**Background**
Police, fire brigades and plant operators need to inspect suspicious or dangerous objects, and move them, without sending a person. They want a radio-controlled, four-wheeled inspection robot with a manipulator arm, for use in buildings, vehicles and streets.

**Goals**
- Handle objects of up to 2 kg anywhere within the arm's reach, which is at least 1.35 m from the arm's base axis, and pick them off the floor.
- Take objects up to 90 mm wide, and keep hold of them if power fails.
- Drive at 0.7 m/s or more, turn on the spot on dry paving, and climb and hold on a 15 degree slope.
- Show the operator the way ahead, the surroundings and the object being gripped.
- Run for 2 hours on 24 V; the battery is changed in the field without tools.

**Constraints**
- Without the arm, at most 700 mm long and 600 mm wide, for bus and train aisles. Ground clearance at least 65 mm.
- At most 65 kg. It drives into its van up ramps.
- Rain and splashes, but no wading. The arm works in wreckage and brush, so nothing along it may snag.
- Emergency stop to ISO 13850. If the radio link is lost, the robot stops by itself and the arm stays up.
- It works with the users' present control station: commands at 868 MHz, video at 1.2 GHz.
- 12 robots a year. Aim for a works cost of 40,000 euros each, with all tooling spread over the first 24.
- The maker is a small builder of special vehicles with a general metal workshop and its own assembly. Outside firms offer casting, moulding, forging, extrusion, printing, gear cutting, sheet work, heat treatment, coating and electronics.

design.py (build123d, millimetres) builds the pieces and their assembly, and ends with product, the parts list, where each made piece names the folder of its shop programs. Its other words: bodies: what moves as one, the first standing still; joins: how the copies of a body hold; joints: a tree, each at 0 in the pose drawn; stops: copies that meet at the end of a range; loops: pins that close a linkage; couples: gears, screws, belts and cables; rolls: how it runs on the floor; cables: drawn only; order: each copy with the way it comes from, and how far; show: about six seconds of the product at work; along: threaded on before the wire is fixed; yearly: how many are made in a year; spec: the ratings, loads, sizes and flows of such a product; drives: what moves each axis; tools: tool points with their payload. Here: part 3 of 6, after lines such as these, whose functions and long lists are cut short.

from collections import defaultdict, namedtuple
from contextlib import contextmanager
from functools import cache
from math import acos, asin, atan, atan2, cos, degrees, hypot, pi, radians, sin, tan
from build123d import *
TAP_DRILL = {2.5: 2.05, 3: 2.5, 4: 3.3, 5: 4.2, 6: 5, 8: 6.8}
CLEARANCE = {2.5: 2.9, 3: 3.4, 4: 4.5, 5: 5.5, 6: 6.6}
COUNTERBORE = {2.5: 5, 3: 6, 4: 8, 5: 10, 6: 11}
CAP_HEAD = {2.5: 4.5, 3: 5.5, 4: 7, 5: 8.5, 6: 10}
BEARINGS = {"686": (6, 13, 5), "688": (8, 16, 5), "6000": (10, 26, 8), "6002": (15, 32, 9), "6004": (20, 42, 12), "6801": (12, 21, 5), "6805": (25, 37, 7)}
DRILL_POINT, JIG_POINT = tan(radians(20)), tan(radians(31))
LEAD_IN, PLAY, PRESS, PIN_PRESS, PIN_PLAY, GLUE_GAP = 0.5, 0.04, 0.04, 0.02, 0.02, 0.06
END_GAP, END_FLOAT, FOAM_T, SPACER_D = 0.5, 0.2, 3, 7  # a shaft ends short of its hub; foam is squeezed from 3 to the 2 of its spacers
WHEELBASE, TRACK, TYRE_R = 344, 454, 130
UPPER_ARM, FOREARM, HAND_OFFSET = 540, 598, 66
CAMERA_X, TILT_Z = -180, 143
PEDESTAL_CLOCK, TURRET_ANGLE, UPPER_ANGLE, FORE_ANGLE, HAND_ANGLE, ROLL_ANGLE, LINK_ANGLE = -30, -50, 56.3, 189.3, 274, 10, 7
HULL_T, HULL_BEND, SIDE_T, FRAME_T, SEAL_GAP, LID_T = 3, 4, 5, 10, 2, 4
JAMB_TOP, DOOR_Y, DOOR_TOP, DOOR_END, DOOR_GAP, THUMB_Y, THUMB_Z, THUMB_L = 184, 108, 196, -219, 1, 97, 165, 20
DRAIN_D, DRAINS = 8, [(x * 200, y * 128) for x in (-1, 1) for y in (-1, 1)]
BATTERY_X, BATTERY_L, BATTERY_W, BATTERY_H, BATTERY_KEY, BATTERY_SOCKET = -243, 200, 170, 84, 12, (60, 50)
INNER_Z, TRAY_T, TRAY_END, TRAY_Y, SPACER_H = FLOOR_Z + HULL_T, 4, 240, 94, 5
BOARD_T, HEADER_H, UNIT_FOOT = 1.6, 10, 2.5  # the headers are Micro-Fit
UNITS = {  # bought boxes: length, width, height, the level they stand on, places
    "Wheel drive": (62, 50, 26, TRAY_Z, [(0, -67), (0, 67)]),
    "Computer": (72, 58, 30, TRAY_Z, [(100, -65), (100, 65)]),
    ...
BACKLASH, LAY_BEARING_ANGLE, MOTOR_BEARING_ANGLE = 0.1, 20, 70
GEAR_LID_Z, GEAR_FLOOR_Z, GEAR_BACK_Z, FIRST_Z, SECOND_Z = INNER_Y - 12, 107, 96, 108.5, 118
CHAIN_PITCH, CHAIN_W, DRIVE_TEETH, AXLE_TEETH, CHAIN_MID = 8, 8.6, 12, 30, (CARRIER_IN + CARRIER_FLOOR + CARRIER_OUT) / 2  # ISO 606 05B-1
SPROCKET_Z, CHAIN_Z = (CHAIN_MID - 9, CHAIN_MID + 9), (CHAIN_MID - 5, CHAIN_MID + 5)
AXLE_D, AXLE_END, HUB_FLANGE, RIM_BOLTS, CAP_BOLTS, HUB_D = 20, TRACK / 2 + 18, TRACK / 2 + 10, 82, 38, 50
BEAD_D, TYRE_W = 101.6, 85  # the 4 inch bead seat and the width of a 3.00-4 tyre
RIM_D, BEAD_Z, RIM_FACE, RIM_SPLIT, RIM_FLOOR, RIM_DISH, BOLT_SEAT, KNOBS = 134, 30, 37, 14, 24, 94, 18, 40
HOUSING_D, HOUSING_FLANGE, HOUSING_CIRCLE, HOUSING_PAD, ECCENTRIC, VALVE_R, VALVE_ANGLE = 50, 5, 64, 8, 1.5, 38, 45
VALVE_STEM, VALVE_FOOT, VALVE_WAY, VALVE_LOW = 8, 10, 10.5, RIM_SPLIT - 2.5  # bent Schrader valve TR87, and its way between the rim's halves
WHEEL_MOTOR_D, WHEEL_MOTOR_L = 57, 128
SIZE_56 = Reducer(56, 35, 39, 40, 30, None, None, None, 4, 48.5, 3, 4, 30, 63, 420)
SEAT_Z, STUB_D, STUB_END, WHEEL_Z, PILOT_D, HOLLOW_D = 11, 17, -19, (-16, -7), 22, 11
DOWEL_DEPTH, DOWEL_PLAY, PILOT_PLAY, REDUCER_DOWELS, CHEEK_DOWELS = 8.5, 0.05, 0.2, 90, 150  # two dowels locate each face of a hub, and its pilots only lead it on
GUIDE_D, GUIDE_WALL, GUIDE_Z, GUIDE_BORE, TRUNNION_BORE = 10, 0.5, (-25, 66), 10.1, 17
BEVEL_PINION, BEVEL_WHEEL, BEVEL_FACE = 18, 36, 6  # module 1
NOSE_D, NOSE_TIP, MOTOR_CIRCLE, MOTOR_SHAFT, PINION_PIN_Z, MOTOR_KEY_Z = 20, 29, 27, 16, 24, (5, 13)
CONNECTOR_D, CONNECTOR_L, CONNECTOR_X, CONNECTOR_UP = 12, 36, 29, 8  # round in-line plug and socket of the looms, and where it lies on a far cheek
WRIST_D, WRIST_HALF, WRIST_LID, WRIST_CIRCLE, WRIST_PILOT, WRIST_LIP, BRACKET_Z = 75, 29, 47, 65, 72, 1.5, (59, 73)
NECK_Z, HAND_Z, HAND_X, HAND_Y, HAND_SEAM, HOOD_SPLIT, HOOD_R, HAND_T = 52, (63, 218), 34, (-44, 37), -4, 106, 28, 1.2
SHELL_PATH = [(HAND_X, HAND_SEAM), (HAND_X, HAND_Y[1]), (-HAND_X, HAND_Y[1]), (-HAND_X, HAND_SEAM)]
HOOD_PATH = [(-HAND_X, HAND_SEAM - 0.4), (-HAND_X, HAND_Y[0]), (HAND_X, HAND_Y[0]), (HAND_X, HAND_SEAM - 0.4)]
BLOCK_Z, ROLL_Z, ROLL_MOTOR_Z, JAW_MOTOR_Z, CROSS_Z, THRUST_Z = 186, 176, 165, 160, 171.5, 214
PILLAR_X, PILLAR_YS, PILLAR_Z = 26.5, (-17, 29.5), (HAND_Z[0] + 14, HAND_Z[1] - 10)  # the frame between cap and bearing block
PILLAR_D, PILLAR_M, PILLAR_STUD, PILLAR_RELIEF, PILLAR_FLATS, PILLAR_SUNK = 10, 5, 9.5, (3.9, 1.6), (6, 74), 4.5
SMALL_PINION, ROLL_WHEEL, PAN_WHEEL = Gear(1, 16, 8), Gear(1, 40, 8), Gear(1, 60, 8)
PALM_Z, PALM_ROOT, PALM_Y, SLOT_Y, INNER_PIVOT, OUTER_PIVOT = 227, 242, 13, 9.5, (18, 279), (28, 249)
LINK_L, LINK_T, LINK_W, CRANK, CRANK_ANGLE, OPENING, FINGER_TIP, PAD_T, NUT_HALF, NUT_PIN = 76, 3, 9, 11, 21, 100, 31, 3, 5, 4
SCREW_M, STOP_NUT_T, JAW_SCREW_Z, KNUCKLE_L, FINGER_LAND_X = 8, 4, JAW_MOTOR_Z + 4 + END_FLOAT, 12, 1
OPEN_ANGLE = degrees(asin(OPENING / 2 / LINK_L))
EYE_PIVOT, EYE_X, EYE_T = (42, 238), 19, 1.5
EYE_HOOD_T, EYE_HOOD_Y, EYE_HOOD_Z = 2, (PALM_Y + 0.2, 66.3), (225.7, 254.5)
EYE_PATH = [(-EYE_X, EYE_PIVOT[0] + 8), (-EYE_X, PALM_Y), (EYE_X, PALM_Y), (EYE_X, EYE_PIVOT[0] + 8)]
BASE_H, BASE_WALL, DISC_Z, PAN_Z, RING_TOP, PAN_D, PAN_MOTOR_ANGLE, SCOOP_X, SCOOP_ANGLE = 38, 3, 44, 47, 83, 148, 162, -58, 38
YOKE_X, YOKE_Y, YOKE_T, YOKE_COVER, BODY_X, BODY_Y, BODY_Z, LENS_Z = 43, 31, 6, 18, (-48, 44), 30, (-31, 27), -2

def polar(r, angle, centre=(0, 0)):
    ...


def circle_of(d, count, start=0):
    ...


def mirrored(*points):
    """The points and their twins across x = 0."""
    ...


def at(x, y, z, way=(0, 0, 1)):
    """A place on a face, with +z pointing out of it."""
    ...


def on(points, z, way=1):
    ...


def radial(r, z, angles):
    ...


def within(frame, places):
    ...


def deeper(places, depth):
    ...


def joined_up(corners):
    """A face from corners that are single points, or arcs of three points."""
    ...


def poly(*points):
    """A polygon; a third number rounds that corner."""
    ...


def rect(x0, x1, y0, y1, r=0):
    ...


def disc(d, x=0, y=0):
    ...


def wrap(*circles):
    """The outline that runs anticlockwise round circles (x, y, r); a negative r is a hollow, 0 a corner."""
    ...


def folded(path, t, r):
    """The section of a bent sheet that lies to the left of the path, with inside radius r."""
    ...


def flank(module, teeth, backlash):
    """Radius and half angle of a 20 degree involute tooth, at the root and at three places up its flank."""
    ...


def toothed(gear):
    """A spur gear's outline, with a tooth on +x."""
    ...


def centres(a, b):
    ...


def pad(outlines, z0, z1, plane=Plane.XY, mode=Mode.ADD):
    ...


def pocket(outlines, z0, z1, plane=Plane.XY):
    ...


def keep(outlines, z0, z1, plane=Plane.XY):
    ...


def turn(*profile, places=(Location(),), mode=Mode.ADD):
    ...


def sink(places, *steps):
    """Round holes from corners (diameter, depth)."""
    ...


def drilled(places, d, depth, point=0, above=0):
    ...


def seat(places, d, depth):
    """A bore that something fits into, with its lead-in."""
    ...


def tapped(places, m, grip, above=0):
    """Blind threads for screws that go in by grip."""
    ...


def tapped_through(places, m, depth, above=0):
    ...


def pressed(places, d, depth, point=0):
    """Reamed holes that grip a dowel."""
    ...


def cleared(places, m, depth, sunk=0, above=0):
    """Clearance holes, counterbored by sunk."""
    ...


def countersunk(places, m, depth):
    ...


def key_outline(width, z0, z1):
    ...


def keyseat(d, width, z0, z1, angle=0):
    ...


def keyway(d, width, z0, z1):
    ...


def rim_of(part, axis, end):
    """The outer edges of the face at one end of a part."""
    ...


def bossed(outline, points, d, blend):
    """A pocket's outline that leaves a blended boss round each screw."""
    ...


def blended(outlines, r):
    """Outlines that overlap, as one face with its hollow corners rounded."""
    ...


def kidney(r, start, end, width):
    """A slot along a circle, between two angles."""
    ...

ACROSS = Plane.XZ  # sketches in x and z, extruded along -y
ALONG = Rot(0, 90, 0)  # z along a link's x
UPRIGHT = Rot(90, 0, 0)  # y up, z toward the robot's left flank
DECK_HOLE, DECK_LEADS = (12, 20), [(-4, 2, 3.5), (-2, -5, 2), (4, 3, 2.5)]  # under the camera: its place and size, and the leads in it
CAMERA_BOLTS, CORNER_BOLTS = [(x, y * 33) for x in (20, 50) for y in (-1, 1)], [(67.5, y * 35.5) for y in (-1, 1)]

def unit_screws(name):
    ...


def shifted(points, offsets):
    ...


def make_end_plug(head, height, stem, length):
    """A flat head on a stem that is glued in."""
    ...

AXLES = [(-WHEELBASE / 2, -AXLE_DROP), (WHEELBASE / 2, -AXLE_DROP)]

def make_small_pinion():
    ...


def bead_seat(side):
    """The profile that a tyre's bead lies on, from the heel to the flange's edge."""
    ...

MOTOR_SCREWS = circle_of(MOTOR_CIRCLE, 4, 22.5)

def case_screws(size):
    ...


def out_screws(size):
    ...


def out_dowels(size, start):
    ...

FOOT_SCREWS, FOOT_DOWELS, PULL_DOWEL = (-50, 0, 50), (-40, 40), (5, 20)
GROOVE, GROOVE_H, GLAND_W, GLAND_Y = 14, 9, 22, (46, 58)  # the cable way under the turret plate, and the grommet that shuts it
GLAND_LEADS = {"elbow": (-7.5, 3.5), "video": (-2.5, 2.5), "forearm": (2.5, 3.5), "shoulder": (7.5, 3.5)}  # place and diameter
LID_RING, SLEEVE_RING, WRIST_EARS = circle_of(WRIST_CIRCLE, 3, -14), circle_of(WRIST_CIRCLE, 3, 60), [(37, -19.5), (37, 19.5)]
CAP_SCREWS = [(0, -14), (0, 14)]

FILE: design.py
@cache
def make_wrist_hub():
    face, end, pilot = SIZE_56.face, BRACKET_Z[0], PILOT_D - PLAY
    with BuildPart() as hub:
        turn((GUIDE_BORE, face - 2), (pilot, face - 2, 0.3), (pilot, face), (40, face), (40, end, LEAD_IN), (pilot, end), (pilot, end + 3, LEAD_IN), (GUIDE_BORE, end + 3, 1))
        cleared(on(out_screws(SIZE_56), end), 4, end - face)
    return hub.part

@cache
def make_wrist_bracket():
    inner, outer = BRACKET_Z
    with BuildPart() as bracket:
        pad(wrap((NECK_Z, -24, 0), (NECK_Z, 24, 0), (0, 0, 24)), inner, outer)
        seat(on([(0, 0)], inner, -1), PILOT_D, outer - inner)
        pocket(rect(22, 38, -15, 15, 4), inner, outer - 2.5)
        cleared(on(out_screws(SIZE_56), outer), 4, outer - inner)
        tapped(on(WRIST_EARS, outer), 3, 5)
        tapped([at(NECK_Z, y, HAND_OFFSET, (1, 0, 0)) for _, y in CAP_SCREWS], 5, 9)
    return bracket.part


@cache
def make_wrist_duct():
    with BuildPart() as duct:
        pad(wrap((NECK_Z - 0.2, -11, 0), (NECK_Z - 0.2, 11, 0), (0, 0, 22.5)), 0, 16)
        pad(wrap(*((*p, 4.2) for p in WRIST_EARS)), 0, 3)
        pocket(wrap((NECK_Z, -9, 0), (NECK_Z, 9, 0), (0, 0, 20.5)), 0, 14)
        cleared(on(WRIST_EARS, 3), 3, 3)
    return duct.part


# ================================================================ gripper
def shell_screws(z):
    return [at(-HAND_X, 10, z, (-1, 0, 0)), at(HAND_X, 10, z, (1, 0, 0)), at(0, HAND_Y[1], z, (0, 1, 0))]


def hood_screws(*stations):
    return [at(0, HAND_Y[0], z, (0, -1, 0)) for z in stations]


def hand_outline(inset=0):
    x, y0, y1 = HAND_X - HAND_T - inset, HAND_Y[0] + HAND_T + inset, HAND_Y[1] - HAND_T - inset
    return poly(*mirrored((x, y0, HOOD_R - HAND_T - inset + 0.3), (x, y1, 3 + inset / 3)))


def nut_z(angle):
    return INNER_PIVOT[1] + CRANK * tan(radians(angle - CRANK_ANGLE))


TOP_ROW, LOW_ROW, HOOD_ROW = HAND_Z[0] + 9, HAND_Z[1] - 6, BLOCK_Z + 8
ROLL_AT = (0, -centres(SMALL_PINION, ROLL_WHEEL))
SEAT_SCREWS, SMALL_MOTOR_SCREWS = mirrored((17.5, ROLL_AT[1] + 1)), mirrored((8.5, 0))
PILLARS = mirrored(*((PILLAR_X, y) for y in PILLAR_YS))
PILLAR_THREAD = (PILLAR_Z[0] - PILLAR_STUD, PILLAR_Z[0] - PILLAR_RELIEF[1])
PALM_SCREWS = mirrored((14, -4.5), (14, 4.5))
EYE_SCREWS = [at(x, PALM_Y + EYE_T, 235, (0, 1, 0)) for x in (-9, 9)]
EYE_PIVOTS = [at(x * EYE_X, *EYE_PIVOT, (x, 0, 0)) for x in (-1, 1)]
HEEL = (OUTER_PIVOT[0] - INNER_PIVOT[0], OUTER_PIVOT[1] - INNER_PIVOT[1])
JAW_FACE, BUTTON_Z, STOP_NUT_Z = PAD_T - INNER_PIVOT[0], 19.5, nut_z(OPEN_ANGLE) + NUT_HALF
CAP_FLOOR, CAP_TOP_SCREW, NECK_SCREW = NECK_Z + 5, on([(-22, 27)], HAND_Z[0], -1), radial(28, NECK_Z + 8, [40])
EYE_LEAD_R, EYE_LEAD_Z, EYE_LEAD_WAY, HAND_CONNECTOR = 11.2, 233, 3.2, (HAND_X - HAND_T - CONNECTOR_UP, 16, 97)  # the way of the gripper camera's lead, which turns with the palm, and the hand's plug
EYE_LEAD = at(0, PALM_Y + EYE_T, EYE_LEAD_Z, (0, 1, 0))
JAW_END_Z, JAW_SLIP_Z, GREASE_PLUGS = JAW_MOTOR_Z - 80, (57.5, 74), [at(x * 23.5, 0, 236.5, (x, 0, 0)) for x in (-1, 1)]


def through_y(points, half):
    return [at(x, half, z, (0, 1, 0)) for x, z in points]


def eye_lead_groove(z0, z1):
    """Open toward +y."""
    pocket(key_outline(EYE_LEAD_WAY, z0, z1), 1.3 - EYE_LEAD_R, -20, ACROSS)


@cache
def make_gripper_cap():
    """Hollow, with a boss for each pillar and the socket of the jaw motor's slip ring in its middle."""
    top, holes = HAND_Z[0], deeper(shell_screws(TOP_ROW) + hood_screws(TOP_ROW), HAND_T)
    room = bossed(hand_outline(2), [(hole.position.X, hole.position.Y) for hole in holes + CAP_TOP_SCREW] + PILLARS, 11, 4)
    with BuildPart() as cap:
        pad(disc(56), NECK_Z, top)
        pad(hand_outline(), top, PILLAR_Z[0])
        pocket(room, top + 2, PILLAR_Z[0])
        pocket(disc(51) - disc(17), CAP_FLOOR, top + 2)
        seat(on([(0, 0)], top + 2), SLIP_D + 0.3, top + 2 - CAP_FLOOR)
        pocket(rect(-12, 0, -3.5, 3.5), CAP_FLOOR, top + 2)
        cleared(on(CAP_SCREWS, CAP_FLOOR), 5, CAP_FLOOR - NECK_Z)
        drilled(on([(15, 0)], CAP_FLOOR), CONNECTOR_D + 0.5, CAP_FLOOR - NECK_Z)
        tapped_through(holes, 4, 6)
        tapped(on(PILLARS, PILLAR_Z[0]), PILLAR_M, PILLAR_STUD)
        tapped(CAP_TOP_SCREW, 2.5, 4)
        tapped_through(NECK_SCREW, 2.5, 4)
    return cap.part


@cache
def make_gripper_pillar():
    """Four, faced to one length, carry the bearing block from the cap and take the roll's torque; shell and hoods are covers on them."""
    (start, end), (tip, run_out), neck = PILLAR_Z, PILLAR_THREAD, PILLAR_RELIEF[0]
    (across, length), middle = PILLAR_FLATS, (start + end) / 2
    with BuildPart() as pillar:
        turn((0, tip), (PILLAR_M, tip, LEAD_IN), (PILLAR_M, run_out), (neck, run_out), (neck, start), (PILLAR_D, start), (PILLAR_D, end), (0, end))
        pocket([rect(x * across / 2, x * PILLAR_D, -PILLAR_D, PILLAR_D) for x in (-1, 1)], middle - length / 2, middle + length / 2)  # for the spanner, and to lighten it
        tapped(on([(0, 0)], end), 4, 8.5)
    return pillar.part


@cache
def make_bearing_block():
    """A boss on the gripper's floor, with a rib to each screw and pillar, and the seat of the roll pinion's outer bearing."""
    end = HAND_Z[1]
    boss, nose = disc(43), [rect(-4, 4, HAND_Y[0], 0), disc(18, *ROLL_AT), *(wrap((0, 0, 4), (*p, 4)) for p in SEAT_SCREWS)]
    ribs = [rect(-HAND_X, HAND_X, 6, 14), rect(-4, 4, 0, HAND_Y[1]), *(wrap((0, 0, 2), (*p, PILLAR_D / 2 + 2)) for p in PILLARS)]
    tall, low = blended([boss, *nose], 3.6), blended([boss, *nose, *ribs], 3.6)
    with BuildPart() as block:
        pad(tall, BLOCK_Z, end)
        pad(low, PILLAR_Z[1], end)
        pad(hand_outline(), end - 2.5, end)
        keep(hand_outline(), BLOCK_Z, end)
        seat(on([(0, 0)], BLOCK_Z, -1), 37, 7)
        seat(on([(0, 0)], end), 37, 15)
        pocket(disc(33), BLOCK_Z, end)
        seat(on([ROLL_AT], BLOCK_Z, -1), *BEARINGS["686"][1:])
        drilled(on([ROLL_AT], BLOCK_Z, -1), 10.5, 26, point=DRILL_POINT)
        tapped(on(SEAT_SCREWS, BLOCK_Z, -1), 3, 5)
        cleared(on(PILLARS, end), 4, end - PILLAR_Z[1], sunk=PILLAR_SUNK)
        tapped(deeper(shell_screws(LOW_ROW) + hood_screws(HOOD_ROW, LOW_ROW), HAND_T), 4, 5)
    return block.part


@cache
def make_gripper_shell():
    with BuildPart() as shell:
        pad(folded(SHELL_PATH, HAND_T, HAND_T), *HAND_Z)
        cleared(shell_screws(TOP_ROW) + shell_screws(LOW_ROW), 4, HAND_T)
    return shell.part


@cache
def make_hood(start, end, *rows):
    with BuildPart() as hood:
        pad(folded(HOOD_PATH, HAND_T, HOOD_R - HAND_T), start, end)
        cleared(hood_screws(*rows), 4, HAND_T)
    return hood.part


def make_upper_hood():
    return make_hood(HAND_Z[0], HOOD_SPLIT - 0.3, TOP_ROW)


def make_lower_hood():
    return make_hood(HOOD_SPLIT + 0.3, HAND_Z[1], HOOD_ROW, LOW_ROW)


@cache
def make_spindle():
    top, flange = JAW_MOTOR_Z + 7, HAND_Z[1] + 1
    with BuildPart() as spindle:
        turn((17, top), (25, top, LEAD_IN), (25, HAND_Z[1] - 8), (28, HAND_Z[1] - 8, 0.3), (28, flange), (36, flange), (36, PALM_Z, LEAD_IN), (16 - PLAY, PALM_Z), (16 - PLAY, PALM_Z + 1.5, 0.3),
             (12, PALM_Z + 1.5), (12, THRUST_Z + 5), (16, THRUST_Z + 5), (16, THRUST_Z - 1), (17, THRUST_Z - 1.5))
        tapped(on(PALM_SCREWS, PALM_Z), 3, 5)
        tapped_through(radial(12.5, CROSS_Z, (0, 180)), 3, 6)
        eye_lead_groove(top - EYE_LEAD_WAY, HAND_Z[1] - 6)
        drilled(on([(0, EYE_LEAD_R)], PALM_Z), 2.5, PALM_Z - HAND_Z[1] + 9)  # takes the lead under the seal, and is filled with sealant
    return spindle.part


@cache
def make_roll_gear():
    """Caps the spindle, carries the jaw motor and takes the lead screw's push when the jaws open."""
    top = JAW_MOTOR_Z
    with BuildPart() as gear:
        pad(toothed(ROLL_WHEEL), ROLL_Z, ROLL_Z + ROLL_WHEEL.width)
        turn((0, top), (33, top, LEAD_IN), (33, ROLL_Z + ROLL_WHEEL.width), (28.6, ROLL_Z + ROLL_WHEEL.width), (28.6, BLOCK_Z), (0, BLOCK_Z))
        sink(on([(0, 0)], BLOCK_Z), (25.6, 0), (25.02, 0.3), (25.02, BLOCK_Z - top - 4), (9, BLOCK_Z - top - 4), (9, BLOCK_Z - top))
        drilled(on([(0, 0)], top, -1), 12.1, 2.3)
        cleared(on(SMALL_MOTOR_SCREWS, top + 4), 2.5, 4)
        countersunk(radial(16.5, CROSS_Z, (0, 180)), 3, 6)
        pocket(wrap((0, EYE_LEAD_R + 0.5, EYE_LEAD_WAY / 2), (0, 20, EYE_LEAD_WAY / 2)), top, top + 6)
    return gear.part


ROLL_PINION_Z = ROLL_Z + END_GAP


@cache
def make_roll_pinion():
    """Its journal runs in a bearing just beyond the teeth, which takes seven tenths of their force and leaves the gearhead no overhang."""
    (journal, _, width), collar = BEARINGS["686"], BLOCK_Z - ROLL_PINION_Z - END_GAP
    with BuildPart() as pinion:
        add(make_small_pinion())
        turn((0, 0), (8, 0), (8, collar), (journal - PIN_PLAY, collar), (journal - PIN_PLAY, collar + width + 1, LEAD_IN), (0, collar + width + 1))
        drilled(on([(0, 0)], 0, -1), 6, 4.5, point=DRILL_POINT)
    return pinion.part


@cache
def make_roll_motor_seat():
    """A bridge over the roll pinion."""
    y = ROLL_AT[1]
    with BuildPart() as bridge:
        pad(poly(*mirrored((9, y - 11), (21.5, y - 3, 2), (21.5, y + 5, 2), (9, y + 10))), ROLL_MOTOR_Z, BLOCK_Z)
        pocket(rect(-13.5, 13.5, y - 15, y + 15), ROLL_MOTOR_Z + 3, BLOCK_Z)
        drilled(on([ROLL_AT], ROLL_MOTOR_Z, -1), 12.1, 3)
        cleared(on(shifted(SMALL_MOTOR_SCREWS, [ROLL_AT]), ROLL_MOTOR_Z, -1), 2.5, 3)
        cleared(on(SEAT_SCREWS, ROLL_MOTOR_Z, -1), 3, BLOCK_Z - ROLL_MOTOR_Z)
    return bridge.part


THREAD_Z = (nut_z(0) - NUT_HALF - 6, STOP_NUT_Z + STOP_NUT_T + 1)


@cache
def make_lead_screw():
    """Its M8 thread locks itself, so the grip stays when the power goes."""
    top, (start, end) = JAW_SCREW_Z, THREAD_Z
    with BuildPart() as screw:
        turn((0, top), (12, top, 0.3), (12, top + 16), (SCREW_M, top + 16), (SCREW_M, THRUST_Z - 4), (12, THRUST_Z - 4), (12, THRUST_Z), (SCREW_M, THRUST_Z), (SCREW_M, start - 3), (6.2, start - 3), (6.2, start), (SCREW_M, start), (SCREW_M, end, 0.8), (0, end))
        drilled(on([(0, 0)], top, -1), 6, 12, point=DRILL_POINT)
        sink(on([(0, 0)], end), (2.3, 0), (0, 2))
        tapped_through(radial(6, CROSS_Z, [0]), 3, 5)
    return screw.part


@cache
def make_jaw_nut():
    pin, half = INNER_PIVOT[0] - CRANK, SLOT_Y - LINK_T - 0.7
    with BuildPart() as nut:
        pad(rect(-pin - 4, pin + 4, -half, half), -NUT_HALF, NUT_HALF)
        tapped_through(on([(0, 0)], NUT_HALF), SCREW_M, 2 * NUT_HALF)
        pressed(through_y(mirrored((pin, 0)), half), NUT_PIN, 2 * half)
    return nut.part


@cache
def make_palm():
    with BuildPart() as palm:
        pad(poly(*mirrored((18, PALM_Z), (34, 245, 5), (34, 252, 5), (24, 285, 6), (7, 295, 6))), -PALM_Y, PALM_Y, ACROSS)
        pocket(rect(-40, 40, -SLOT_Y, SLOT_Y), PALM_ROOT, 300)
        sink(on([(0, 0)], PALM_Z, -1), (16.6, 0), (16, 0.3), (16, 2), (9, 2), (9, PALM_ROOT - PALM_Z))
        cleared(on(PALM_SCREWS, PALM_ROOT), 3, PALM_ROOT - PALM_Z)
        drilled(through_y(mirrored(INNER_PIVOT, OUTER_PIVOT), PALM_Y), 4.05, 2 * PALM_Y)
        drilled(through_y(mirrored((INNER_PIVOT[0] - CRANK, nut_z(LINK_ANGLE))), PALM_Y), NUT_PIN + 0.5, 2 * PALM_Y)  # the nut's pins are pressed in through these
        tapped(deeper(EYE_SCREWS, EYE_T), 3, 4.5)
        eye_lead_groove(PALM_Z - EYE_LEAD_WAY, EYE_LEAD_Z + 3)
        sink(GREASE_PLUGS, (COUNTERBORE[3], -8), (COUNTERBORE[3], 0), (3, 0), (3, 7), (TAP_DRILL[3], 7), (TAP_DRILL[3], 21))  # the lead screw is greased through these
    return palm.part


@cache
def make_link(crank):
    """A finger link along y; the inner ones have a crank with a milled slot for the nut's pin."""
    with BuildPart() as link:
        pad(wrap((0, 0, LINK_W / 2), (0, LINK_L, LINK_W / 2)), 0, LINK_T)
        if crank:
            near, far = (polar(r, 180 + CRANK_ANGLE) for r in (CRANK - 0.1, CRANK + 1))
            pad(wrap((0, 0, LINK_W / 2 + 0.5), (*far, 4.5)), 0, LINK_T)
            pocket(wrap((*near, NUT_PIN / 2 + 0.05), (*far, NUT_PIN / 2 + 0.05)), 0, LINK_T)
        pressed(on([(0, 0), (0, LINK_L)], LINK_T), 4, LINK_T)
        drilled(on([(0, LINK_L * k / 5) for k in range(1, 5)], LINK_T), 3.4, LINK_T)
    return link.part


def make_inner_link():
    return make_link(True)


def make_outer_link():
    return make_link(False)


@cache
def make_finger():
    """Its origin is the inner link's pin."""
    x, z = HEEL
    with BuildPart() as finger:
        pad(poly((x - 7, z - 6, 4), (x + 7.5, z - 6, 4), (7, 5, 3), (-1, 8, 4), (-1, FINGER_TIP, 2), (JAW_FACE, FINGER_TIP), (JAW_FACE, 6), (-7, -4, 3)), -PALM_Y, PALM_Y, ACROSS)
        pocket(rect(-30, 30, -SLOT_Y, SLOT_Y), z - 10, 6)
        pocket(rect(FINGER_LAND_X, 30, -SLOT_Y, SLOT_Y), 6, 8)  # ends the slot's floor in a land, before it runs out into the sloping back
        drilled(through_y([(0, 0), HEEL], PALM_Y), 4.05, 2 * PALM_Y)
        drilled([at(-1, 0, BUTTON_Z, (1, 0, 0))], 6, 8, point=DRILL_POINT)
    return finger.part


def make_finger_button():
    return make_end_plug(17, 4, 6 - GLUE_GAP, 7)


@cache
def make_grip_pad():
    with BuildPart() as grip:
        pad(rect(-11, 11, -11, 11, 1), 0, PAD_T)
    return grip.part


@cache
def make_eye_bracket():
    y, z = EYE_PIVOT
    with BuildPart() as bracket:
        pad(folded(EYE_PATH, EYE_T, EYE_T), PALM_Z + 1, PALM_ROOT + 1)
        keep(wrap((PALM_Y + 8, PALM_Z + 1, 0), (y, z - 1.5, 6.5), (PALM_Y + 8, PALM_ROOT + 1, 0), (0, PALM_ROOT + 1, 0), (0, PALM_Z + 1, 0)), -EYE_X, EYE_X, Plane.YZ)
        cleared(EYE_SCREWS + EYE_PIVOTS, 3, EYE_T)
        drilled([EYE_LEAD], 6, EYE_T)
    return bracket.part


@cache
def make_eye_hood():
    """Closes over the gripper camera and its lead. The lens stands 3 mm out of the nose, so that it can be turned to focus."""
    t, (foot, crest), (back, front), y = EYE_HOOD_T, EYE_HOOD_Y, EYE_HOOD_Z, EYE_PIVOT[0] + 2
    with BuildPart() as hood:
        pad(poly((foot, back), (crest, back, 3), (crest, front, 5), (foot, front)), -EYE_X - t, EYE_X + t, Plane.YZ)
        for end in (0, -1):
            chamfer(rim_of(hood, Axis.X, end), 1)
        turn((0, front - 1.5), (36, front - 1.5), (21, front + 4.5), (0, front + 4.5), places=on([(0, y)], 0))
        pocket(poly((foot - 1, back + t), (crest - t, back + t, 1), (crest - t, front - t, 3), (foot - 1, front - t)), -EYE_X, EYE_X, Plane.YZ)
        pocket(disc(37.2), back - 1, back + t)  # room for the spindle's flange
        pocket(disc(16.6, 0, y), front - t, front + 5)
        countersunk(deeper(EYE_PIVOTS, -t), 3, t)
    return hood.part


# ================================================================ camera head
PAN_AT = polar(centres(SMALL_PINION, PAN_WHEEL), PAN_MOTOR_ANGLE)
PAN_MOTOR_SCREWS, PAN_SCREWS = shifted(circle_of(28, 3), [PAN_AT]), circle_of(45.5, 4, 45)
YOKE_FEET = [(x, y * (YOKE_Y + YOKE_T / 2)) for x in (-24, 24) for y in (-1, 1)]
YOKE_SCREWS, TILT_MOTOR_SCREWS = mirrored((35, 94), (35, 138)), mirrored((12, TILT_Z - 14))
BODY_SCREWS = [(x, y * (BODY_Y - 3)) for x in (BODY_X[0] + 6, BODY_X[1] - 6) for y in (-1, 1)]
LENS = Pos(BODY_X[0], 0, LENS_Z) * Rot(0, -90, 0)
BEZEL_SCREWS, ZOOM_SCREWS, ZOOM_BACK, CHIN_Z, BODY_FLOOR = circle_of(39, 3), [(-20, 0), (20, 0)], 30, -45, -25
GEAR_TOP, RING_WEB, TILT_LEAD_Y, PAN_LEAD = RING_TOP - 4, 5, -44, (12, 20)
LEAD_SEAT, LEAD_RISE, LEAD_SEAT_D, LEAD_RIB = (39.5, 0), 60, 12, (32, 9)  # the lead leaves the camera's back steeply upward, so that it points only 30 degrees below level at full tilt
LEAD_ARCH, LEAD_FALL, LEAD_REACH, LEAD_BEND = 23, 30, 87, 3.7  # its loop; it flexes at each tilt, and bends on that many diameters
PIVOT_SCREWS, PIVOT_D = [(0, y * (BODY_Y - 3)) for y in (-1, 1)], 11
SLIP_D, SLIP_NECK, PAN_SLIP_Z, LEAD_GROOVE = 12.5, 13, (PAN_Z + 4, PAN_Z + 28), 2.5  # capsule slip rings
PAN_STOP, PAN_LUG_Z, TILT_STOP_R, TILT_RANGE = (35, 0), 65, 17, (-45, 90)
PAN_LUG, PAN_PLUG = radial(27, PAN_LUG_Z, [180]), on([polar(63, 230)], BASE_H, -1)
CHIN_SCREWS = [at(-36, y * 19, CHIN_Z + 8, (-1, 0, 0)) for y in (-1, 1)]
CAMERA_LEAD, PAN_LEAD_HOLE = Pos(LEAD_SEAT[0], 0, LEAD_SEAT[1]) * Rot(0, 90 - LEAD_RISE, 0), at(-12, *PAN_LEAD, (-1, 0, 0))


@cache
def make_camera_base():
    room = bossed(rect(BASE_WALL - 12, 72 - BASE_WALL, BASE_WALL - 40, 40 - BASE_WALL), CAMERA_BOLTS + CORNER_BOLTS, 10, 5)
    with BuildPart() as base:
        pad(rect(-12, 72, -40, 40, 8), 0, BASE_H)
        pocket(room, 0, BASE_H)
        cleared(on(CAMERA_BOLTS, BASE_H), 4, BASE_H)
        cleared(on(CORNER_BOLTS, BASE_H), 3, BASE_H)
        drilled([PAN_LEAD_HOLE], 4.5, BASE_WALL)
        pocket(wrap((35, 30, 2), (35, 45, 2)), 0, 1.5)  # drain
    return base.part


@cache
def make_pan_disc():
    """Carries the pan's post and motor; the gears are greased through a screw plug in its underside."""
    clip, bore = PAN_Z + 25, SLIP_D + 0.1
    with BuildPart() as plate:
        turn((bore, BASE_H, 1), (PAN_D - 4, BASE_H, LEAD_IN), (PAN_D - 4, DISC_Z), (28.5, DISC_Z), (28.5, PAN_Z), (25, PAN_Z), (25, clip), (23.9, clip), (23.9, clip + 1.3), (25, clip + 1.3),
             (25, clip + 3.5, LEAD_IN), (bore, clip + 3.5, 1))  # groove to DIN 471
        pocket([kidney(47, 93, 117, 42), kidney(41, 214, 267, 30), kidney(55, -16, 16, 26)], BASE_H + 2, DISC_Z)
        pressed(on([PAN_STOP], DISC_Z), 5, DISC_Z - BASE_H)
        tapped_through(PAN_PLUG, 6, DISC_Z - BASE_H)
        drilled(on([PAN_AT], DISC_Z), 14, DISC_Z - BASE_H)
        countersunk(on(PAN_MOTOR_SCREWS, DISC_Z), 3, DISC_Z - BASE_H)
        cleared(on(CAMERA_BOLTS, DISC_Z), 4, DISC_Z - BASE_H)
    return plate.part


@cache
def make_pan_gear():
    """Also the housing of the pan bearings."""
    with BuildPart() as gear:
        pad(toothed(PAN_WHEEL), PAN_Z, PAN_Z + PAN_WHEEL.width)
        turn((0, PAN_Z), (54 - PLAY, PAN_Z), (54 - PLAY, GEAR_TOP, LEAD_IN), (0, GEAR_TOP))
        seat(on([(0, 0)], PAN_Z, -1), 37, 7)
        seat(on([(0, 0)], GEAR_TOP), 37, GEAR_TOP - PAN_Z - 18)
        pocket(disc(33), PAN_Z, GEAR_TOP)
        tapped(on(PAN_SCREWS, GEAR_TOP), 3, 6)
        pressed(PAN_LUG, 4, 6, JIG_POINT)
    return gear.part


@cache
def make_camera_ring():
    """A closed hat over the pan drive: the slip ring's rotor is bonded into its only opening."""
    low, under, bore = DISC_Z + 1, RING_TOP - RING_WEB, SLIP_NECK + 0.1
    with BuildPart() as ring:
        turn((PAN_D - 5, low), (PAN_D, low, LEAD_IN), (PAN_D, RING_TOP, 1), (bore, RING_TOP, 0.3), (bore, GEAR_TOP), (54, GEAR_TOP), (54, under, 0.3), (116, under), (PAN_D - 5, low + 22))
        pocket(poly((SCOOP_X, RING_TOP), polar(30, 180 + SCOOP_ANGLE, (SCOOP_X, RING_TOP)), (SCOOP_X - 30, RING_TOP)), -PAN_D / 2, PAN_D / 2, ACROSS)  # lets the camera look down
        countersunk(on(PAN_SCREWS, RING_TOP), 3, 6)
        cleared(on(YOKE_FEET, RING_TOP), 3, RING_WEB)
        pocket(wrap((0, 0, 3), (PAN_D / 2 + 4, 0, 3)), RING_TOP - LEAD_GROOVE, RING_TOP)  # the camera's lead lies in this groove, which drains over the rim
        for end in ((0, 0), (0, TILT_LEAD_Y), (14, 0)):  # the tilt motor's lead lies sunk in this one, out of the camera's sweep, and passes under the cheek; a branch drains it
            pocket(wrap((0, -14, 2), (*end, 2)), RING_TOP - LEAD_GROOVE, RING_TOP)
    return ring.part


def yoke_outline(inset=0):
    return poly(*mirrored((YOKE_X - inset, RING_TOP - inset), (YOKE_X - inset, 146 - inset / 2, 8), (21 - inset / 2, 171 - inset, 6)))


@cache
def make_camera_cheek():
    with BuildPart() as cheek:
        pad(yoke_outline(), YOKE_Y, YOKE_Y + YOKE_T)
        seat(on([(0, TILT_Z)], YOKE_Y + YOKE_T), 21, 5)
        pocket(disc(18, 0, TILT_Z), YOKE_Y, YOKE_Y + YOKE_T)
        pocket(poly(*mirrored((37, RING_TOP + 18, 5), (37, TILT_Z - 21, 5))), YOKE_Y + 2, YOKE_Y + YOKE_T)
        pressed(on([(0, TILT_Z - TILT_STOP_R)], YOKE_Y + YOKE_T), 3, YOKE_T)
        tapped_through(on(YOKE_SCREWS + TILT_MOTOR_SCREWS, YOKE_Y + YOKE_T), 3, YOKE_T)
        tapped([at(x, RING_TOP, YOKE_Y + YOKE_T / 2, (0, -1, 0)) for x, _ in YOKE_FEET[::2]], 3, 6)
    return cheek.part


@cache
def make_cheek_cover():
    slope = lambda drop: poly((0, -5), (175, -5), (175, 3 - drop), (152 - drop / 2, YOKE_COVER - drop), (0, YOKE_COVER - drop))
    with BuildPart() as room:
        pad(yoke_outline(2), 0, YOKE_COVER)
        keep(slope(2), -YOKE_X, YOKE_X, Plane.YZ)
    with BuildPart() as cover:
        pad(yoke_outline(), 0, YOKE_COVER)
        keep(slope(0), -YOKE_X, YOKE_X, Plane.YZ)
        add(room.part, mode=Mode.SUBTRACT)
        pad([disc(8, *p) for p in YOKE_SCREWS], 0, YOKE_COVER - 1)
        cleared(on(YOKE_SCREWS, YOKE_COVER), 3, YOKE_COVER, sunk=2)
    return cover.part


@cache
def make_camera_body():
    (front, back), (low, top), (rib_x, rib_y) = BODY_X, BODY_Z, LEAD_RIB
    room = [(rib_x, rib_y, 1), (back - 4, rib_y, 6), (back - 4, BODY_Y - 6, 7), (front + 4, BODY_Y - 6, 7)]
    with BuildPart() as body:
        pad(rect(front, back, -BODY_Y, BODY_Y, 3), low, top)
        pad(rect(-36, 36, -BODY_Y, BODY_Y), CHIN_Z, low)
        chamfer(rim_of(body, Axis.Z, 0), 2)  # sweeps 3.6 clear of the ring
        pocket(rect(-33, 33, 3 - BODY_Y, BODY_Y - 3, 6), CHIN_Z, low + 2)
        pocket(poly(*room, *((x, -y, r) for x, y, r in reversed(room))), BODY_FLOOR, top)
        drilled([LENS], 28, 5)
        tapped_through(within(LENS, on(BEZEL_SCREWS, 0)), 2.5, 5)
        drilled(through_y([(0, 0)], BODY_Y), PIVOT_D, 2 * BODY_Y)
        sink(on(PIVOT_SCREWS, top), (CLEARANCE[3], 0), (CLEARANCE[3], top - 13), (3, top - 13), (3, top - 4))
        sink([CAMERA_LEAD], (LEAD_SEAT_D, -22), (LEAD_SEAT_D, 0), (8, 0), (8, 23))  # the sloping seat of the lead's grommet sheds rain
        pocket(kidney(TILT_STOP_R, 268 + TILT_RANGE[0], 272 + TILT_RANGE[1], 3.5), -BODY_Y, 2.5 - BODY_Y, ACROSS)  # the tilt's stop pin runs here
        tapped_through(CHIN_SCREWS, 2.5, 3)
        cleared(on(ZOOM_SCREWS, low + 2, -1), 3, BODY_FLOOR - low - 2)
        tapped(on(BODY_SCREWS, top), 2.5, 5)
    return body.part


@cache
def make_camera_lid():
    with BuildPart() as lid:
        pad(rect(*BODY_X, -BODY_Y, BODY_Y, 3), 0, 3)
        chamfer(rim_of(lid, Axis.Z, -1), LEAD_IN)
        pad(rect(BODY_X[0] + 14, BODY_X[1] - 2, -15, 15, 2), 3, 4.5)
        cleared(on(BODY_SCREWS, 3), 2.5, 3, sunk=1.5)
    return lid.part


@cache
def make_lens_bezel():
    with BuildPart() as bezel:
        turn((30.1, 0), (48, 0), (48, 6, 1), (27, 6, 2), (27, 2), (30.1, 2))
        cleared(on(BEZEL_SCREWS, 6), 2.5, 6, sunk=3)
    return bezel.part


@cache
def make_tilt_pivot():
    face = YOKE_Y + YOKE_T
    with BuildPart() as pivot:
        turn((6, BODY_Y - 6), (PIVOT_D - PLAY, BODY_Y - 6, LEAD_IN), (PIVOT_D - PLAY, BODY_Y), (12, BODY_Y + 0.8), (12, face), (14.5, face), (14.5, face + 1), (6, face + 1, 0.3))
        keyway(6, 2, BODY_Y - 6, face + 1)
    return pivot.part


# ================================================================ bought parts, drawn simply to their catalogue sizes
def hexagon(across):
    return poly(*circle_of(across / cos(pi / 6), 6))


@cache
def make_screw(kind, m, length):
    tip = [(0, -length), (m, -length, 0.1 * m)]
    with BuildPart() as screw:
        if kind in ("Cap", "Steel"):
            turn(*tip, (m, 0), (CAP_HEAD[m], 0), (CAP_HEAD[m], m, 0.1 * m), (0, m))
        elif kind == "Button":
            turn(*tip, (m, 0), (1.9 * m, 0), (1.9 * m, 0.08 * m), (1.55 * m, 0.36 * m), (0.9 * m, 0.55 * m), (0, 0.55 * m))
        elif kind == "Countersunk":
            turn(*tip, (m, -0.62 * m), (2.24 * m, 0), (0, 0))
        else:
            turn(*tip, (m, 0), (0, 0))
        key, top = {"Cap": (0.8, 1), "Steel": (0.8, 1), "Button": (0.62, 0.55), "Countersunk": (0.62, 0), "Set": (0.5, 0)}[kind]
        pocket(hexagon(key * m), (top - 0.45) * m, top * m)
    return screw.part


@cache
def make_nut(m, across, height, insert=0):
    """A hexagon nut; a lock nut has the collar of its nylon insert on top."""
    corners = across / cos(pi / 6)
    bevel = 0.4 * (corners - across)
    with BuildPart() as nut:
        pad(hexagon(across), 0, height)
        turn((0, 0), (across, 0), (corners + 0.1, bevel), (corners + 0.1, height - bevel), (across, height), (0, height), mode=Mode.INTERSECT)
        if insert:
            turn((0, height), (across - 0.4, height), (across - 1.4, height + insert), (0, height + insert))
        pocket(disc(m), 0, height + insert)
    return nut.part


@cache
def make_stud(m, length):
    with BuildPart() as stud:
        turn((0, 0), (m, 0), (m, length, 0.45), (0, length))
    return stud.part


@cache
def make_tray_stud():
    """Clinched into the floor, with its head just over the tray."""
    head = HULL_T + TRAY_T + 0.2
    with BuildPart() as stud:
        turn((0, 0), (4, 0, 0.3), (4, head), (8, head, LEAD_IN), (8, head + 1.5), (0, head + 1.5))
    return stud.part


@cache
def make_ribbed_plug(head, height, bore, length, dimple=0):
    """Its ribs are a little over the bore's size."""
    ribs = [corner for k in (2, 1, 0) for corner in ((bore - 1, -length * (k + 1) / 3), (bore + 0.5, -length * (k + 0.3) / 3), (bore - 1, -length * (k + 0.3) / 3))]
    with BuildPart() as plug:
        turn((0, -length), *ribs, (bore - 1, 0), (head, 0), (head, height, LEAD_IN), *[(dimple, height)] * bool(dimple), (0, height - dimple / 4))
    return plug.part


@cache
def make_ring(bore, outside, width):
    with BuildPart() as ring:
        turn((bore, 0), (outside, 0), (outside, width), (bore, width))
    return ring.part


def make_bearing(size, which):
    bore, outside, width = BEARINGS[size]
    race = bore + 0.32 * (outside - bore)
    return make_ring(bore, race, width) if which == "inner" else make_outer_ring(race + 0.2, outside, width)


@cache
def make_outer_ring(bore, outside, width):
    shield = outside - 0.4 * (outside - bore)
    with BuildPart() as ring:
        turn((bore, 0.3), (shield, 0.3), (shield, 0), (outside, 0), (outside, width), (shield, width), (shield, width - 0.3), (bore, width - 0.3))
    return ring.part


@cache
def make_seal(bore, outside, width):
    """A radial shaft seal, open toward z = 0."""
    with BuildPart() as seal:
        turn((bore, 1), (bore + 2, 1), (bore + 3, width - 1.2), (outside - 2.4, width - 1.2), (outside - 2.4, 0), (outside, 0), (outside, width), (bore + 1, width))
    return seal.part


@cache
def make_pin(d, length):
    with BuildPart() as pin:
        turn((0, 0), (d, 0, 0.3), (d, length, 0.3), (0, length))
    return pin.part


@cache
def make_pull_dowel():
    """Its thread takes the screw that draws it."""
    d, length = PULL_DOWEL
    with BuildPart() as dowel:
        turn((0, 0), (d, 0, LEAD_IN), (d, length, 0.3), (TAP_DRILL[3], length, 0.4), (TAP_DRILL[3], length - 8), (0, length - 8.5))
    return dowel.part


@cache
def make_key(width, length):
    """DIN 6885 A, lying along z on its floor at x = 0."""
    with BuildPart() as key:
        pad(key_outline(width, 0, length), 0, width, Plane.YZ)
    return key.part


@cache
def make_circlip(groove, outside, thick):
    with BuildPart() as clip:
        pad(disc(outside, groove / 30), 0, thick)
        pocket([disc(groove), rect(-outside, 0, -1.5, 1.5)], 0, thick)
    return clip.part


TYRE_TOE = [(BEAD_D / 2 - 0.3, 22), (72, 30)]  # the inside of a bead


@cache
def make_tyre():
    """3.00-4, with five staggered rows of cross knobs and ribbed shoulders; the rubber of its beads grips the seat by a few tenths."""
    crown_r, crown_at, tread, seat_r, pitch = 52, TYRE_R - 57, 5, TYRE_TOE[0][0], 360 / KNOBS
    cross = poly(*((x * u, y * v) for x, y, way in ((1, 1, 1), (-1, 1, -1), (-1, -1, 1), (1, -1, -1)) for u, v in ((7.5, 2.6), (3, 2.6), (3, 6))[::way]))
    rows = [(0, 0, cross, tread), *((side * a, half, shape, high) for side in (-1, 1) for a, half, shape, high in ((14, 0.5, cross, tread), (28, 0, cross, tread), (41, 0.5, rect(-4.5, 4.5, -4, 4), 3)))]
    knobs = [Rot(0, 0, pitch * (k - half)) * Pos(crown_at, 0, 0) * Rot(0, 90 - angle, 0) * Rot(0, 0, 90) * Pos(0, 0, crown_r - 2) * Solid.extrude(shape, (0, 0, high + 2))
             for angle, half, shape, high in rows for k in range(2 if half else 1)]
    crown, flange, edge = [polar(crown_r, a, (crown_at, 0)) for a in (47, 35, 21, 7)], [(d / 2, z) for d, z in bead_seat(1)[1:]], RIM_D / 2 + 0.5
    with BuildPart() as sector:
        with BuildSketch(Plane.XZ):
            with BuildLine():
                Polyline((seat_r, 22), (seat_r, BEAD_Z - 2.3), (BEAD_D / 2 + 2, BEAD_Z), *flange, (edge, BEAD_Z + 3), (edge, 37), (edge + 4, 39), (edge + 5, 40.8), (edge + 7, 41.4), (edge + 8, 40.7))
                ThreePointArc((edge + 8, 40.7), (88, TYRE_W / 2), (103, 39))
                Polyline((103, 39), (105, 39.6), *crown, (crown[-1][0], 0))
                ThreePointArc((119, 0), (101, 33), TYRE_TOE[1])
                Line(TYRE_TOE[1], TYRE_TOE[0])
                mirror(about=Plane.XZ)
            make_face()
        revolve(axis=Axis.Z)
        add(knobs)
        keep(poly((0, 0), polar(200, -pitch / 2), polar(200, pitch / 2)), -50, 50)
    skin = [face for face in sector.faces() if abs(degrees(atan2(face.center().Y, face.center().X))) < pitch / 2 - 0.01]
    return Part([Solid(Shell([Rot(0, 0, pitch * k) * face for k in range(KNOBS) for face in skin]))])

@cache
def make_valve():
    """TR87: its rubber base is vulcanised to the tube, which is drawn as one with the tyre; foot and stem pass between the halves of the rim along x, and bend up to the cap."""
    bend, tube, (toe, wall) = 5, BEAD_D / 2 - VALVE_R, TYRE_TOE
    base = rect(BEAD_D / 2, BEAD_D / 2 + 3, 0, wall[1]) & poly((toe[0], 0), (wall[0], 0), wall, toe)
    with BuildPart() as valve:
        with BuildSketch(Plane.XY.offset(bend)):
            Circle(VALVE_STEM / 2)
        revolve(axis=Axis((bend, 0, bend), (0, -1, 0)), revolution_arc=90)
        turn((0, bend), (VALVE_STEM, bend), (VALVE_STEM, 8), (9.5, 8), (9.5, 17, 1.5), (0, 17))
        turn((0, bend), (VALVE_STEM, bend), (VALVE_STEM, tube - 5), (VALVE_FOOT, tube - 4), (VALVE_FOOT, tube + 1), (0, tube + 1), places=[ALONG])
        with BuildSketch(Pos(-VALVE_R, 0, -VALVE_LOW - VALVE_WAY / 2) * Rot(0, 0, -15) * UPRIGHT):
            add(base)
        revolve(axis=Axis((-VALVE_R, 0, 0), UP), revolution_arc=30)
    return valve.part


def pitch_radius(teeth):
    return CHAIN_PITCH / 2 / sin(pi / teeth)


def sprocket_outline(teeth):
    r, step = pitch_radius(teeth), 360 / teeth
    corners = []
    for k in range(teeth):
        roller = polar(r, k * step)
        corners += [[polar(2.55, k * step + a, roller) for a in (245, 180, 115)], [polar(r + 2, (k + 0.44) * step)], [polar(r + 2, (k + 0.56) * step)]]
    return joined_up(corners)


@cache
def make_drive_sprocket():
    start = GEAR_LID_Z + 9
    with BuildPart() as sprocket:
        turn((0, start), (20, start), (20, start + 4), (23, start + 6), (23, SPROCKET_Z[1]), (0, SPROCKET_Z[1]))
        for z in CHAIN_Z:
            pad(sprocket_outline(DRIVE_TEETH), z - 1.4, z + 1.4)
        pocket(disc(15), start, SPROCKET_Z[1])
        keyway(15, 5, start + 6, SPROCKET_Z[1])
        keyway(15, 5, start, start + 6)
    return sprocket.part


@cache
def make_axle_sprocket():
    """Symmetric about z = 0 but for its plate, so that it lines up with either chain."""
    half, plate = (SPROCKET_Z[1] - SPROCKET_Z[0]) / 2, (CHAIN_Z[1] - CHAIN_Z[0]) / 2
    with BuildPart() as sprocket:
        pad(disc(36), -half, half)
        pad(sprocket_outline(AXLE_TEETH), plate - 1.4, plate + 1.4)
        pocket(disc(AXLE_D), -half, half)
        keyway(AXLE_D, 6, -half, half)
        tapped_through(radial(18, -1, [0]), 4, 7)
    return sprocket.part


@cache
def make_chain():
    """Drawn as a band over the teeth, along x from the drive sprocket."""
    loop = lambda grow: wrap((0, 0, pitch_radius(DRIVE_TEETH) + grow), (hypot(*AXLES[0]), 0, pitch_radius(AXLE_TEETH) + grow))
    with BuildPart() as chain:
        pad(loop(3.5), -CHAIN_W / 2, CHAIN_W / 2)
        pocket(loop(2.02), -1.6, 1.6)
        pocket(loop(-3.5), -CHAIN_W / 2, CHAIN_W / 2)
    return chain.part


@cache
def make_bevel(teeth, mate, bore, hub, end, toe=None):
    """A straight bevel gear of module 1, with its apex at the origin and a tooth on +x; the hub ends at z = end. One with a ground toe face is keyed, the other pinned."""
    cone, reach = atan(teeth / mate), hypot(teeth, mate) / 2
    small, virtual = 1 - BEVEL_FACE / reach, teeth / cos(cone)
    back = lambda rise: (teeth / 2 + rise * cos(cone), mate / 2 - rise * sin(cone))
    side = [(*back(r - virtual / 2), half / cos(cone)) for r, half in flank(1, virtual, 1.5 * BACKLASH)]
    tooth = [(r / z, -half) for r, z, half in side] + [(r / z, half) for r, z, half in side[::-1]]
    star = lambda z: Wire.make_polygon([(*polar(slope * z, 360 * k / teeth + half), z) for k in range(teeth) for slope, half in tooth])
    (tip_r, tip_z), (root_r, root_z), (heel_r, heel_z) = back(1.2), back(-1.5), back(-2.2)
    with BuildPart() as gear:
        add(Solid.make_loft([star(tip_z * small - 1), star(heel_z + 1)], ruled=True))
        turn((0, root_z * small), (2 * root_r * small, root_z * small), (2 * tip_r * small, tip_z * small), (2 * tip_r, tip_z), (2 * heel_r, heel_z), (0, heel_z), mode=Mode.INTERSECT)
        turn((0, heel_z), (hub, heel_z), (hub, end - 1.5), (bore + 2.4, end - 1.5), (bore + 2.4, end), (0, end))
        if toe:
            pad(disc(bore + 6), toe, end)
            keyway(bore, 3, 0, end)
        else:
            drilled(radial(hub / 2, PINION_PIN_Z, [0]), 3, hub)
        pocket(disc(bore), 0, end)
    return gear.part


def make_bevel_pinion():
    return make_bevel(BEVEL_PINION, BEVEL_WHEEL, 8, 15, NOSE_TIP)


def make_bevel_wheel():
    return make_bevel(BEVEL_WHEEL, BEVEL_PINION, STUB_D, 26, *(-z for z in WHEEL_Z))


@cache
def make_reducer_case(size):
    with BuildPart() as case:
        turn((size.out_d + 0.2, SEAT_Z), (size.d, SEAT_Z, LEAD_IN), (size.d, size.case_end), (size.out_d + 0.2, size.case_end))
        cleared(on(case_screws(size), size.case_end), size.case_m, size.case_end - SEAT_Z)
    return case.part


@cache
def make_reducer_output(size):
    with BuildPart() as output:
        turn((18.2, SEAT_Z + 0.5), (size.out_d, SEAT_Z + 0.5), (size.out_d, size.face), (PILOT_D, size.face), (PILOT_D, size.face - 2.5), (18.2, size.face - 2.5),
             (18.2, 24.05), (21.2, 24.05), (21.2, 17.95), (18.2, 17.95))
        drilled(on(out_screws(size), size.face), size.out_m, 12)
        if size.dowel_circle:
            drilled(on(out_dowels(size, REDUCER_DOWELS), size.face), size.dowel_d, size.dowel_l / 2 + 1)
    return output.part


@cache
def make_reducer_input(size):
    """Its shoulder and the circlip in its groove (DIN 471) set the bevel wheel's mesh."""
    (clip, shoulder), groove = WHEEL_Z, STUB_D - 0.8
    with BuildPart() as shaft:
        turn((HOLLOW_D, STUB_END), (STUB_D, STUB_END, 0.3), (STUB_D, clip - 1.1), (groove, clip - 1.1), (groove, clip), (STUB_D, clip), (STUB_D, shoulder), (20, shoulder), (20, SEAT_Z - 1), (18, SEAT_Z - 1),
             (18, 18), (21, 18), (21, 24), (18, 24), (18, size.face - 3), (HOLLOW_D, size.face - 3))
        keyseat(STUB_D, 3, clip + 0.5, clip + 8.5)
    return shaft.part


Motor = namedtuple("Motor", "d head can length pilot shaft shaft_l screws m encoder keyed", defaults=(10, False))
WHEEL_MOTOR = Motor(WHEEL_MOTOR_D, 10, WHEEL_MOTOR_D - 3, WHEEL_MOTOR_L, 25 - PLAY, 8, 20, tuple(circle_of(40, 4, 25)), 4, 12)
ARM_MOTOR = Motor(36, 36, 35, 107, 20, 8 - PIN_PLAY, MOTOR_SHAFT, tuple((x, -y) for x, y in MOTOR_SCREWS), 3, keyed=True)
WRIST_MOTOR = Motor(32, 30, 30, 92, 20, 8 - PIN_PLAY, MOTOR_SHAFT, ARM_MOTOR.screws, 3, 20, True)
SMALL_MOTOR = Motor(22, 36, 21.6, 70, 12, 6, 15, tuple(SMALL_MOTOR_SCREWS), 2.5)
ROLL_MOTOR = SMALL_MOTOR._replace(encoder=17)
PAN_MOTOR = Motor(44, 28, 47, 36, 14 - PLAY, 6, 22, tuple(circle_of(28, 3)), 3)


@cache
def make_motor_case(motor):
    """Gearhead and stator; the face is z = 0."""
    bore = motor.shaft + 0.1
    with BuildPart() as case:
        turn((bore, 2), (motor.pilot, 2, 0.3), (motor.pilot, 0), (motor.d, 0), (motor.d, -motor.head), (motor.can, -motor.head), (motor.can, -motor.length, LEAD_IN), (bore, -motor.length),
             (bore, 4 - motor.length), (0.55 * motor.can, 4 - motor.length), (0.55 * motor.can, -motor.head), (bore, -motor.head))
        drilled(on(motor.screws, 0), motor.m, 8)
    return case.part


@cache
def make_motor_rotor(motor):
    core = 0.55 * motor.can - 1
    with BuildPart() as rotor:
        turn((0, motor.shaft_l), (motor.shaft, motor.shaft_l, 0.3), (motor.shaft, -motor.head - 0.2), (core, -motor.head - 0.2), (core, 4.2 - motor.length), (motor.shaft, 4.2 - motor.length),
             (motor.shaft, 0.5 - motor.length), (0, 0.5 - motor.length))
        if motor.keyed:
            keyseat(motor.shaft, 3, *MOTOR_KEY_Z)
        else:
            pocket(rect(motor.shaft / 2 - 0.5, motor.shaft, -5, 5), 4, motor.shaft_l)
    return rotor.part


@cache
def make_motor_end(d, length):
    """A brake or an encoder on a motor's rear end, with its socket."""
    with BuildPart() as end:
        turn((0, 0), (d, 0, LEAD_IN), (d, -length, 1), (0, -length))
        pocket(rect(d / 2 - 6, d, -4, 4), -length, 5 - length)
    return end.part


@cache
def make_tilt_motor():
    """A flat worm gearmotor, lying on its face."""
    with BuildPart() as case:
        pad(rect(-17, 17, -26, 8, 3), 0, 13)
        pad(rect(-12, 4, -50, -26), 0.5, 12.5)
        pocket(disc(16), 0, 1.5)
        pocket(disc(6.1), 0, 11)
        pocket(disc(14), 3.95, 9.05)
        cleared(on([(x, y - TILT_Z) for x, y in TILT_MOTOR_SCREWS], 13), 3, 13, sunk=3)
    return case.part


@cache
def make_tilt_output():
    with BuildPart() as shaft:
        turn((0, -10), (6, -10, 0.3), (6, 4), (13, 4), (13, 9), (6, 9), (6, 10.8), (0, 10.8))
        pad(rect(0, 3.8, -1, 1), -9, 0)
    return shaft.part


@cache
def make_unit(name):
    """A boxed electronic unit with two feet and a row of keyed sockets on top."""
    length, width, height, *_ = UNITS[name]
    with BuildPart() as unit:
        pad(rect(-length / 2 - 8, length / 2 + 8, -8, 8, 2), 0, UNIT_FOOT)
        pad(rect(-length / 2, length / 2, -width / 2, width / 2, 2), 0, height)
        pocket([rect(x - 5, x + 5, -4, 4) for x in (-14, 0, 14)], height - 5, height)
        cleared(on(unit_screws(name), UNIT_FOOT), 3, UNIT_FOOT)
    return unit.part


@cache
def make_battery():
    with BuildPart() as battery:
        pad(rect(0, BATTERY_L, -BATTERY_W / 2, BATTERY_W / 2, 2), 0, BATTERY_H)
        chamfer(battery.edges().filter_by(Plane.XY), 1)
        pocket(poly((BATTERY_W / 2 - BATTERY_KEY - 1, BATTERY_H + 1), (BATTERY_W / 2 + 1, BATTERY_H - BATTERY_KEY - 1), (BATTERY_W / 2 + 1, BATTERY_H + 1)), 0, BATTERY_L, Plane.YZ)
        pocket([rect(y - 8, y + 8, z - 6, z + 6) for y, z in mirrored(BATTERY_SOCKET)], 0, 8, Plane.YZ)
    return battery.part


@cache
def make_panel_part(*head):
    """A 22 mm panel device to IEC 60947, with the given head."""
    with BuildPart() as part:
        turn((0, -42), (20, -42), (20, -14), (22, -14), (22, 0), (29, 0), (29, 4, 1), *head)
    return part.part


def make_stop_button():
    return make_panel_part((18, 4), (18, 12), (38, 12), (38, 20, 3), (0, 20))


def make_main_switch():
    return make_panel_part((20, 4), (18, 18, 1), (0, 18))


def make_charging_socket():
    return make_panel_part((17, 4), (17, -8), (0, -8))


@cache
def make_panel_nut():
    with BuildPart() as nut:
        pad(hexagon(28), 0, 5)
        pocket(disc(22), 0, 5)
    return nut.part


@cache
def make_thumb_screw():
    with BuildPart() as screw:
        turn((0, -THUMB_L), (6, -THUMB_L, 0.6), (6, 0), (12, 0), (12, 10), (24, 10, LEAD_IN), (24, 15, LEAD_IN), (0, 15))
    return screw.part


@cache
def make_star_knob():
    with BuildPart() as knob:
        turn((0, -15), (8, -15, 0.8), (8, 0), (62, 0), (66, 2), (66, 24), (58, 27), (0, 27))
        pocket([disc(22, *p) for p in circle_of(83, 8)], 0, 27)
    return knob.part


@cache
def make_antenna(height, foot):
    with BuildPart() as antenna:
        turn((0, -9), (8, -9, 0.8), (8, 0), (foot - 1, 0), (foot - 1, 10), (foot + 1, 10), (foot + 1, 44), (foot - 2, 44), (foot - 2, 45.5), (foot, 45.5), (foot - 2, 0.62 * height), (7, 0.78 * height), (5.5, height, 1), (0, height))
    return antenna.part


@cache
def make_barrel(d, length, lens):
    """A sensor or lamp in a round case, facing +z."""
    with BuildPart() as barrel:
        turn((0, -length), (d, -length, 0.3), (d, 0), (lens, 0), (lens, -0.8), (0, -0.8))
    return barrel.part


@cache
def make_slip_ring(length, tab=0):
    """The fixed half of a capsule slip ring; a tab keeps it from turning."""
    with BuildPart() as case:
        turn((0, 0), (SLIP_D, 0, LEAD_IN), (SLIP_D, length), (5.1, length), (5.1, length - 8), (0, length - 8))
        if tab:
            pad(rect(-SLIP_D / 2 - tab, 0, -3.4, 3.4), 1, 5)
    return case.part


@cache
def make_slip_rotor(head, start, end):
    """Its turning half, counted from the fixed half's end."""
    with BuildPart() as rotor:
        turn((0, -7.8), (5, -7.8), (5, start), (head, start), (head, end, 0.3), (0, end))
    return rotor.part


@cache
def make_grommet(bore, hole, wall):
    """A rubber bush with a collar, a little over its hole's size."""
    with BuildPart() as bush:
        turn((bore, -wall), (hole + 0.2, -wall, 0.3), (hole + 0.2, 0), (hole + 2, 0), (hole + 2, 1, 0.3), (bore, 1))
    return bush.part


@cache
def make_drain_valve():
    """Pressed into the floor from below; its rubber bill lets water out and shuts against splash."""
    with BuildPart() as valve:
        turn((5, -HULL_T), (DRAIN_D + 0.2, -HULL_T, 0.3), (DRAIN_D + 0.2, 0), (DRAIN_D + 4, 0), (DRAIN_D + 4, 1.5), (7.5, 1.5), (2, 9), (0.4, 9), (5, 1.5))
    return valve.part


@cache
def make_deck_grommet():
    """Each hole is a little under its lead's size."""
    hole = DECK_HOLE[1]
    with BuildPart() as bush:
        turn((0, -LID_T), (hole + 0.4, -LID_T, 0.3), (hole + 0.4, 0), (hole + 4, 0), (hole + 4, 1, 0.3), (0, 1))
        pocket([disc(d - 0.2, x, y) for x, y, d in DECK_LEADS], -LID_T, 1)
    return bush.part


@cache
def make_turret_grommet():
    """Split through its holes; drawn as it is before the turret plate squeezes it by a tenth."""
    with BuildPart() as block:
        pad(rect(-GLAND_W / 2 - 0.3, GLAND_W / 2 + 0.3, 0, GROOVE_H + 1), *(-y for y in GLAND_Y), ACROSS)
        pocket([disc(d - 0.2, x, GROOVE_H / 2) for x, d in GLAND_LEADS.values()], *(-y for y in GLAND_Y), ACROSS)
    return block.part


@cache
def make_guide_bush():
    """Grips a guide tube's end, and covers its edge with a flared lip."""
    bore = GUIDE_D - 2 * GUIDE_WALL - 0.2
    with BuildPart() as bush:
        turn((GUIDE_D - 0.2, -4, 0.3), (GUIDE_D + 4, -4), (GUIDE_D + 4, 2.5, LEAD_IN), (bore, 2.5, 1.5), (bore, 0), (GUIDE_D - 0.2, 0))
    return bush.part


@cache
def make_loom_socket():
    """It lies along z, with its keyway up and its adhesive foot toward +x."""
    half = CONNECTOR_L / 2
    with BuildPart() as socket:
        turn((8, half), (CONNECTOR_D, half), (CONNECTOR_D, CONNECTOR_L, 1), (0, CONNECTOR_L), (0, half + 8), (8, half + 8))
        pad(rect(5, CONNECTOR_UP, -6, 6), half + 2, CONNECTOR_L - 2)
        pocket(rect(-5, 0, -1, 1), half, half + 8)
    return socket.part


@cache
def make_loom_plug():
    half = CONNECTOR_L / 2
    with BuildPart() as plug:
        turn((0, 0), (CONNECTOR_D, 0, 1), (CONNECTOR_D, half, 0.3), (7.9, half), (7.9, half + 7.5, LEAD_IN), (0, half + 7.5))
        pad(rect(-4.9, 0, -0.95, 0.95), half, half + 6)
    return plug.part
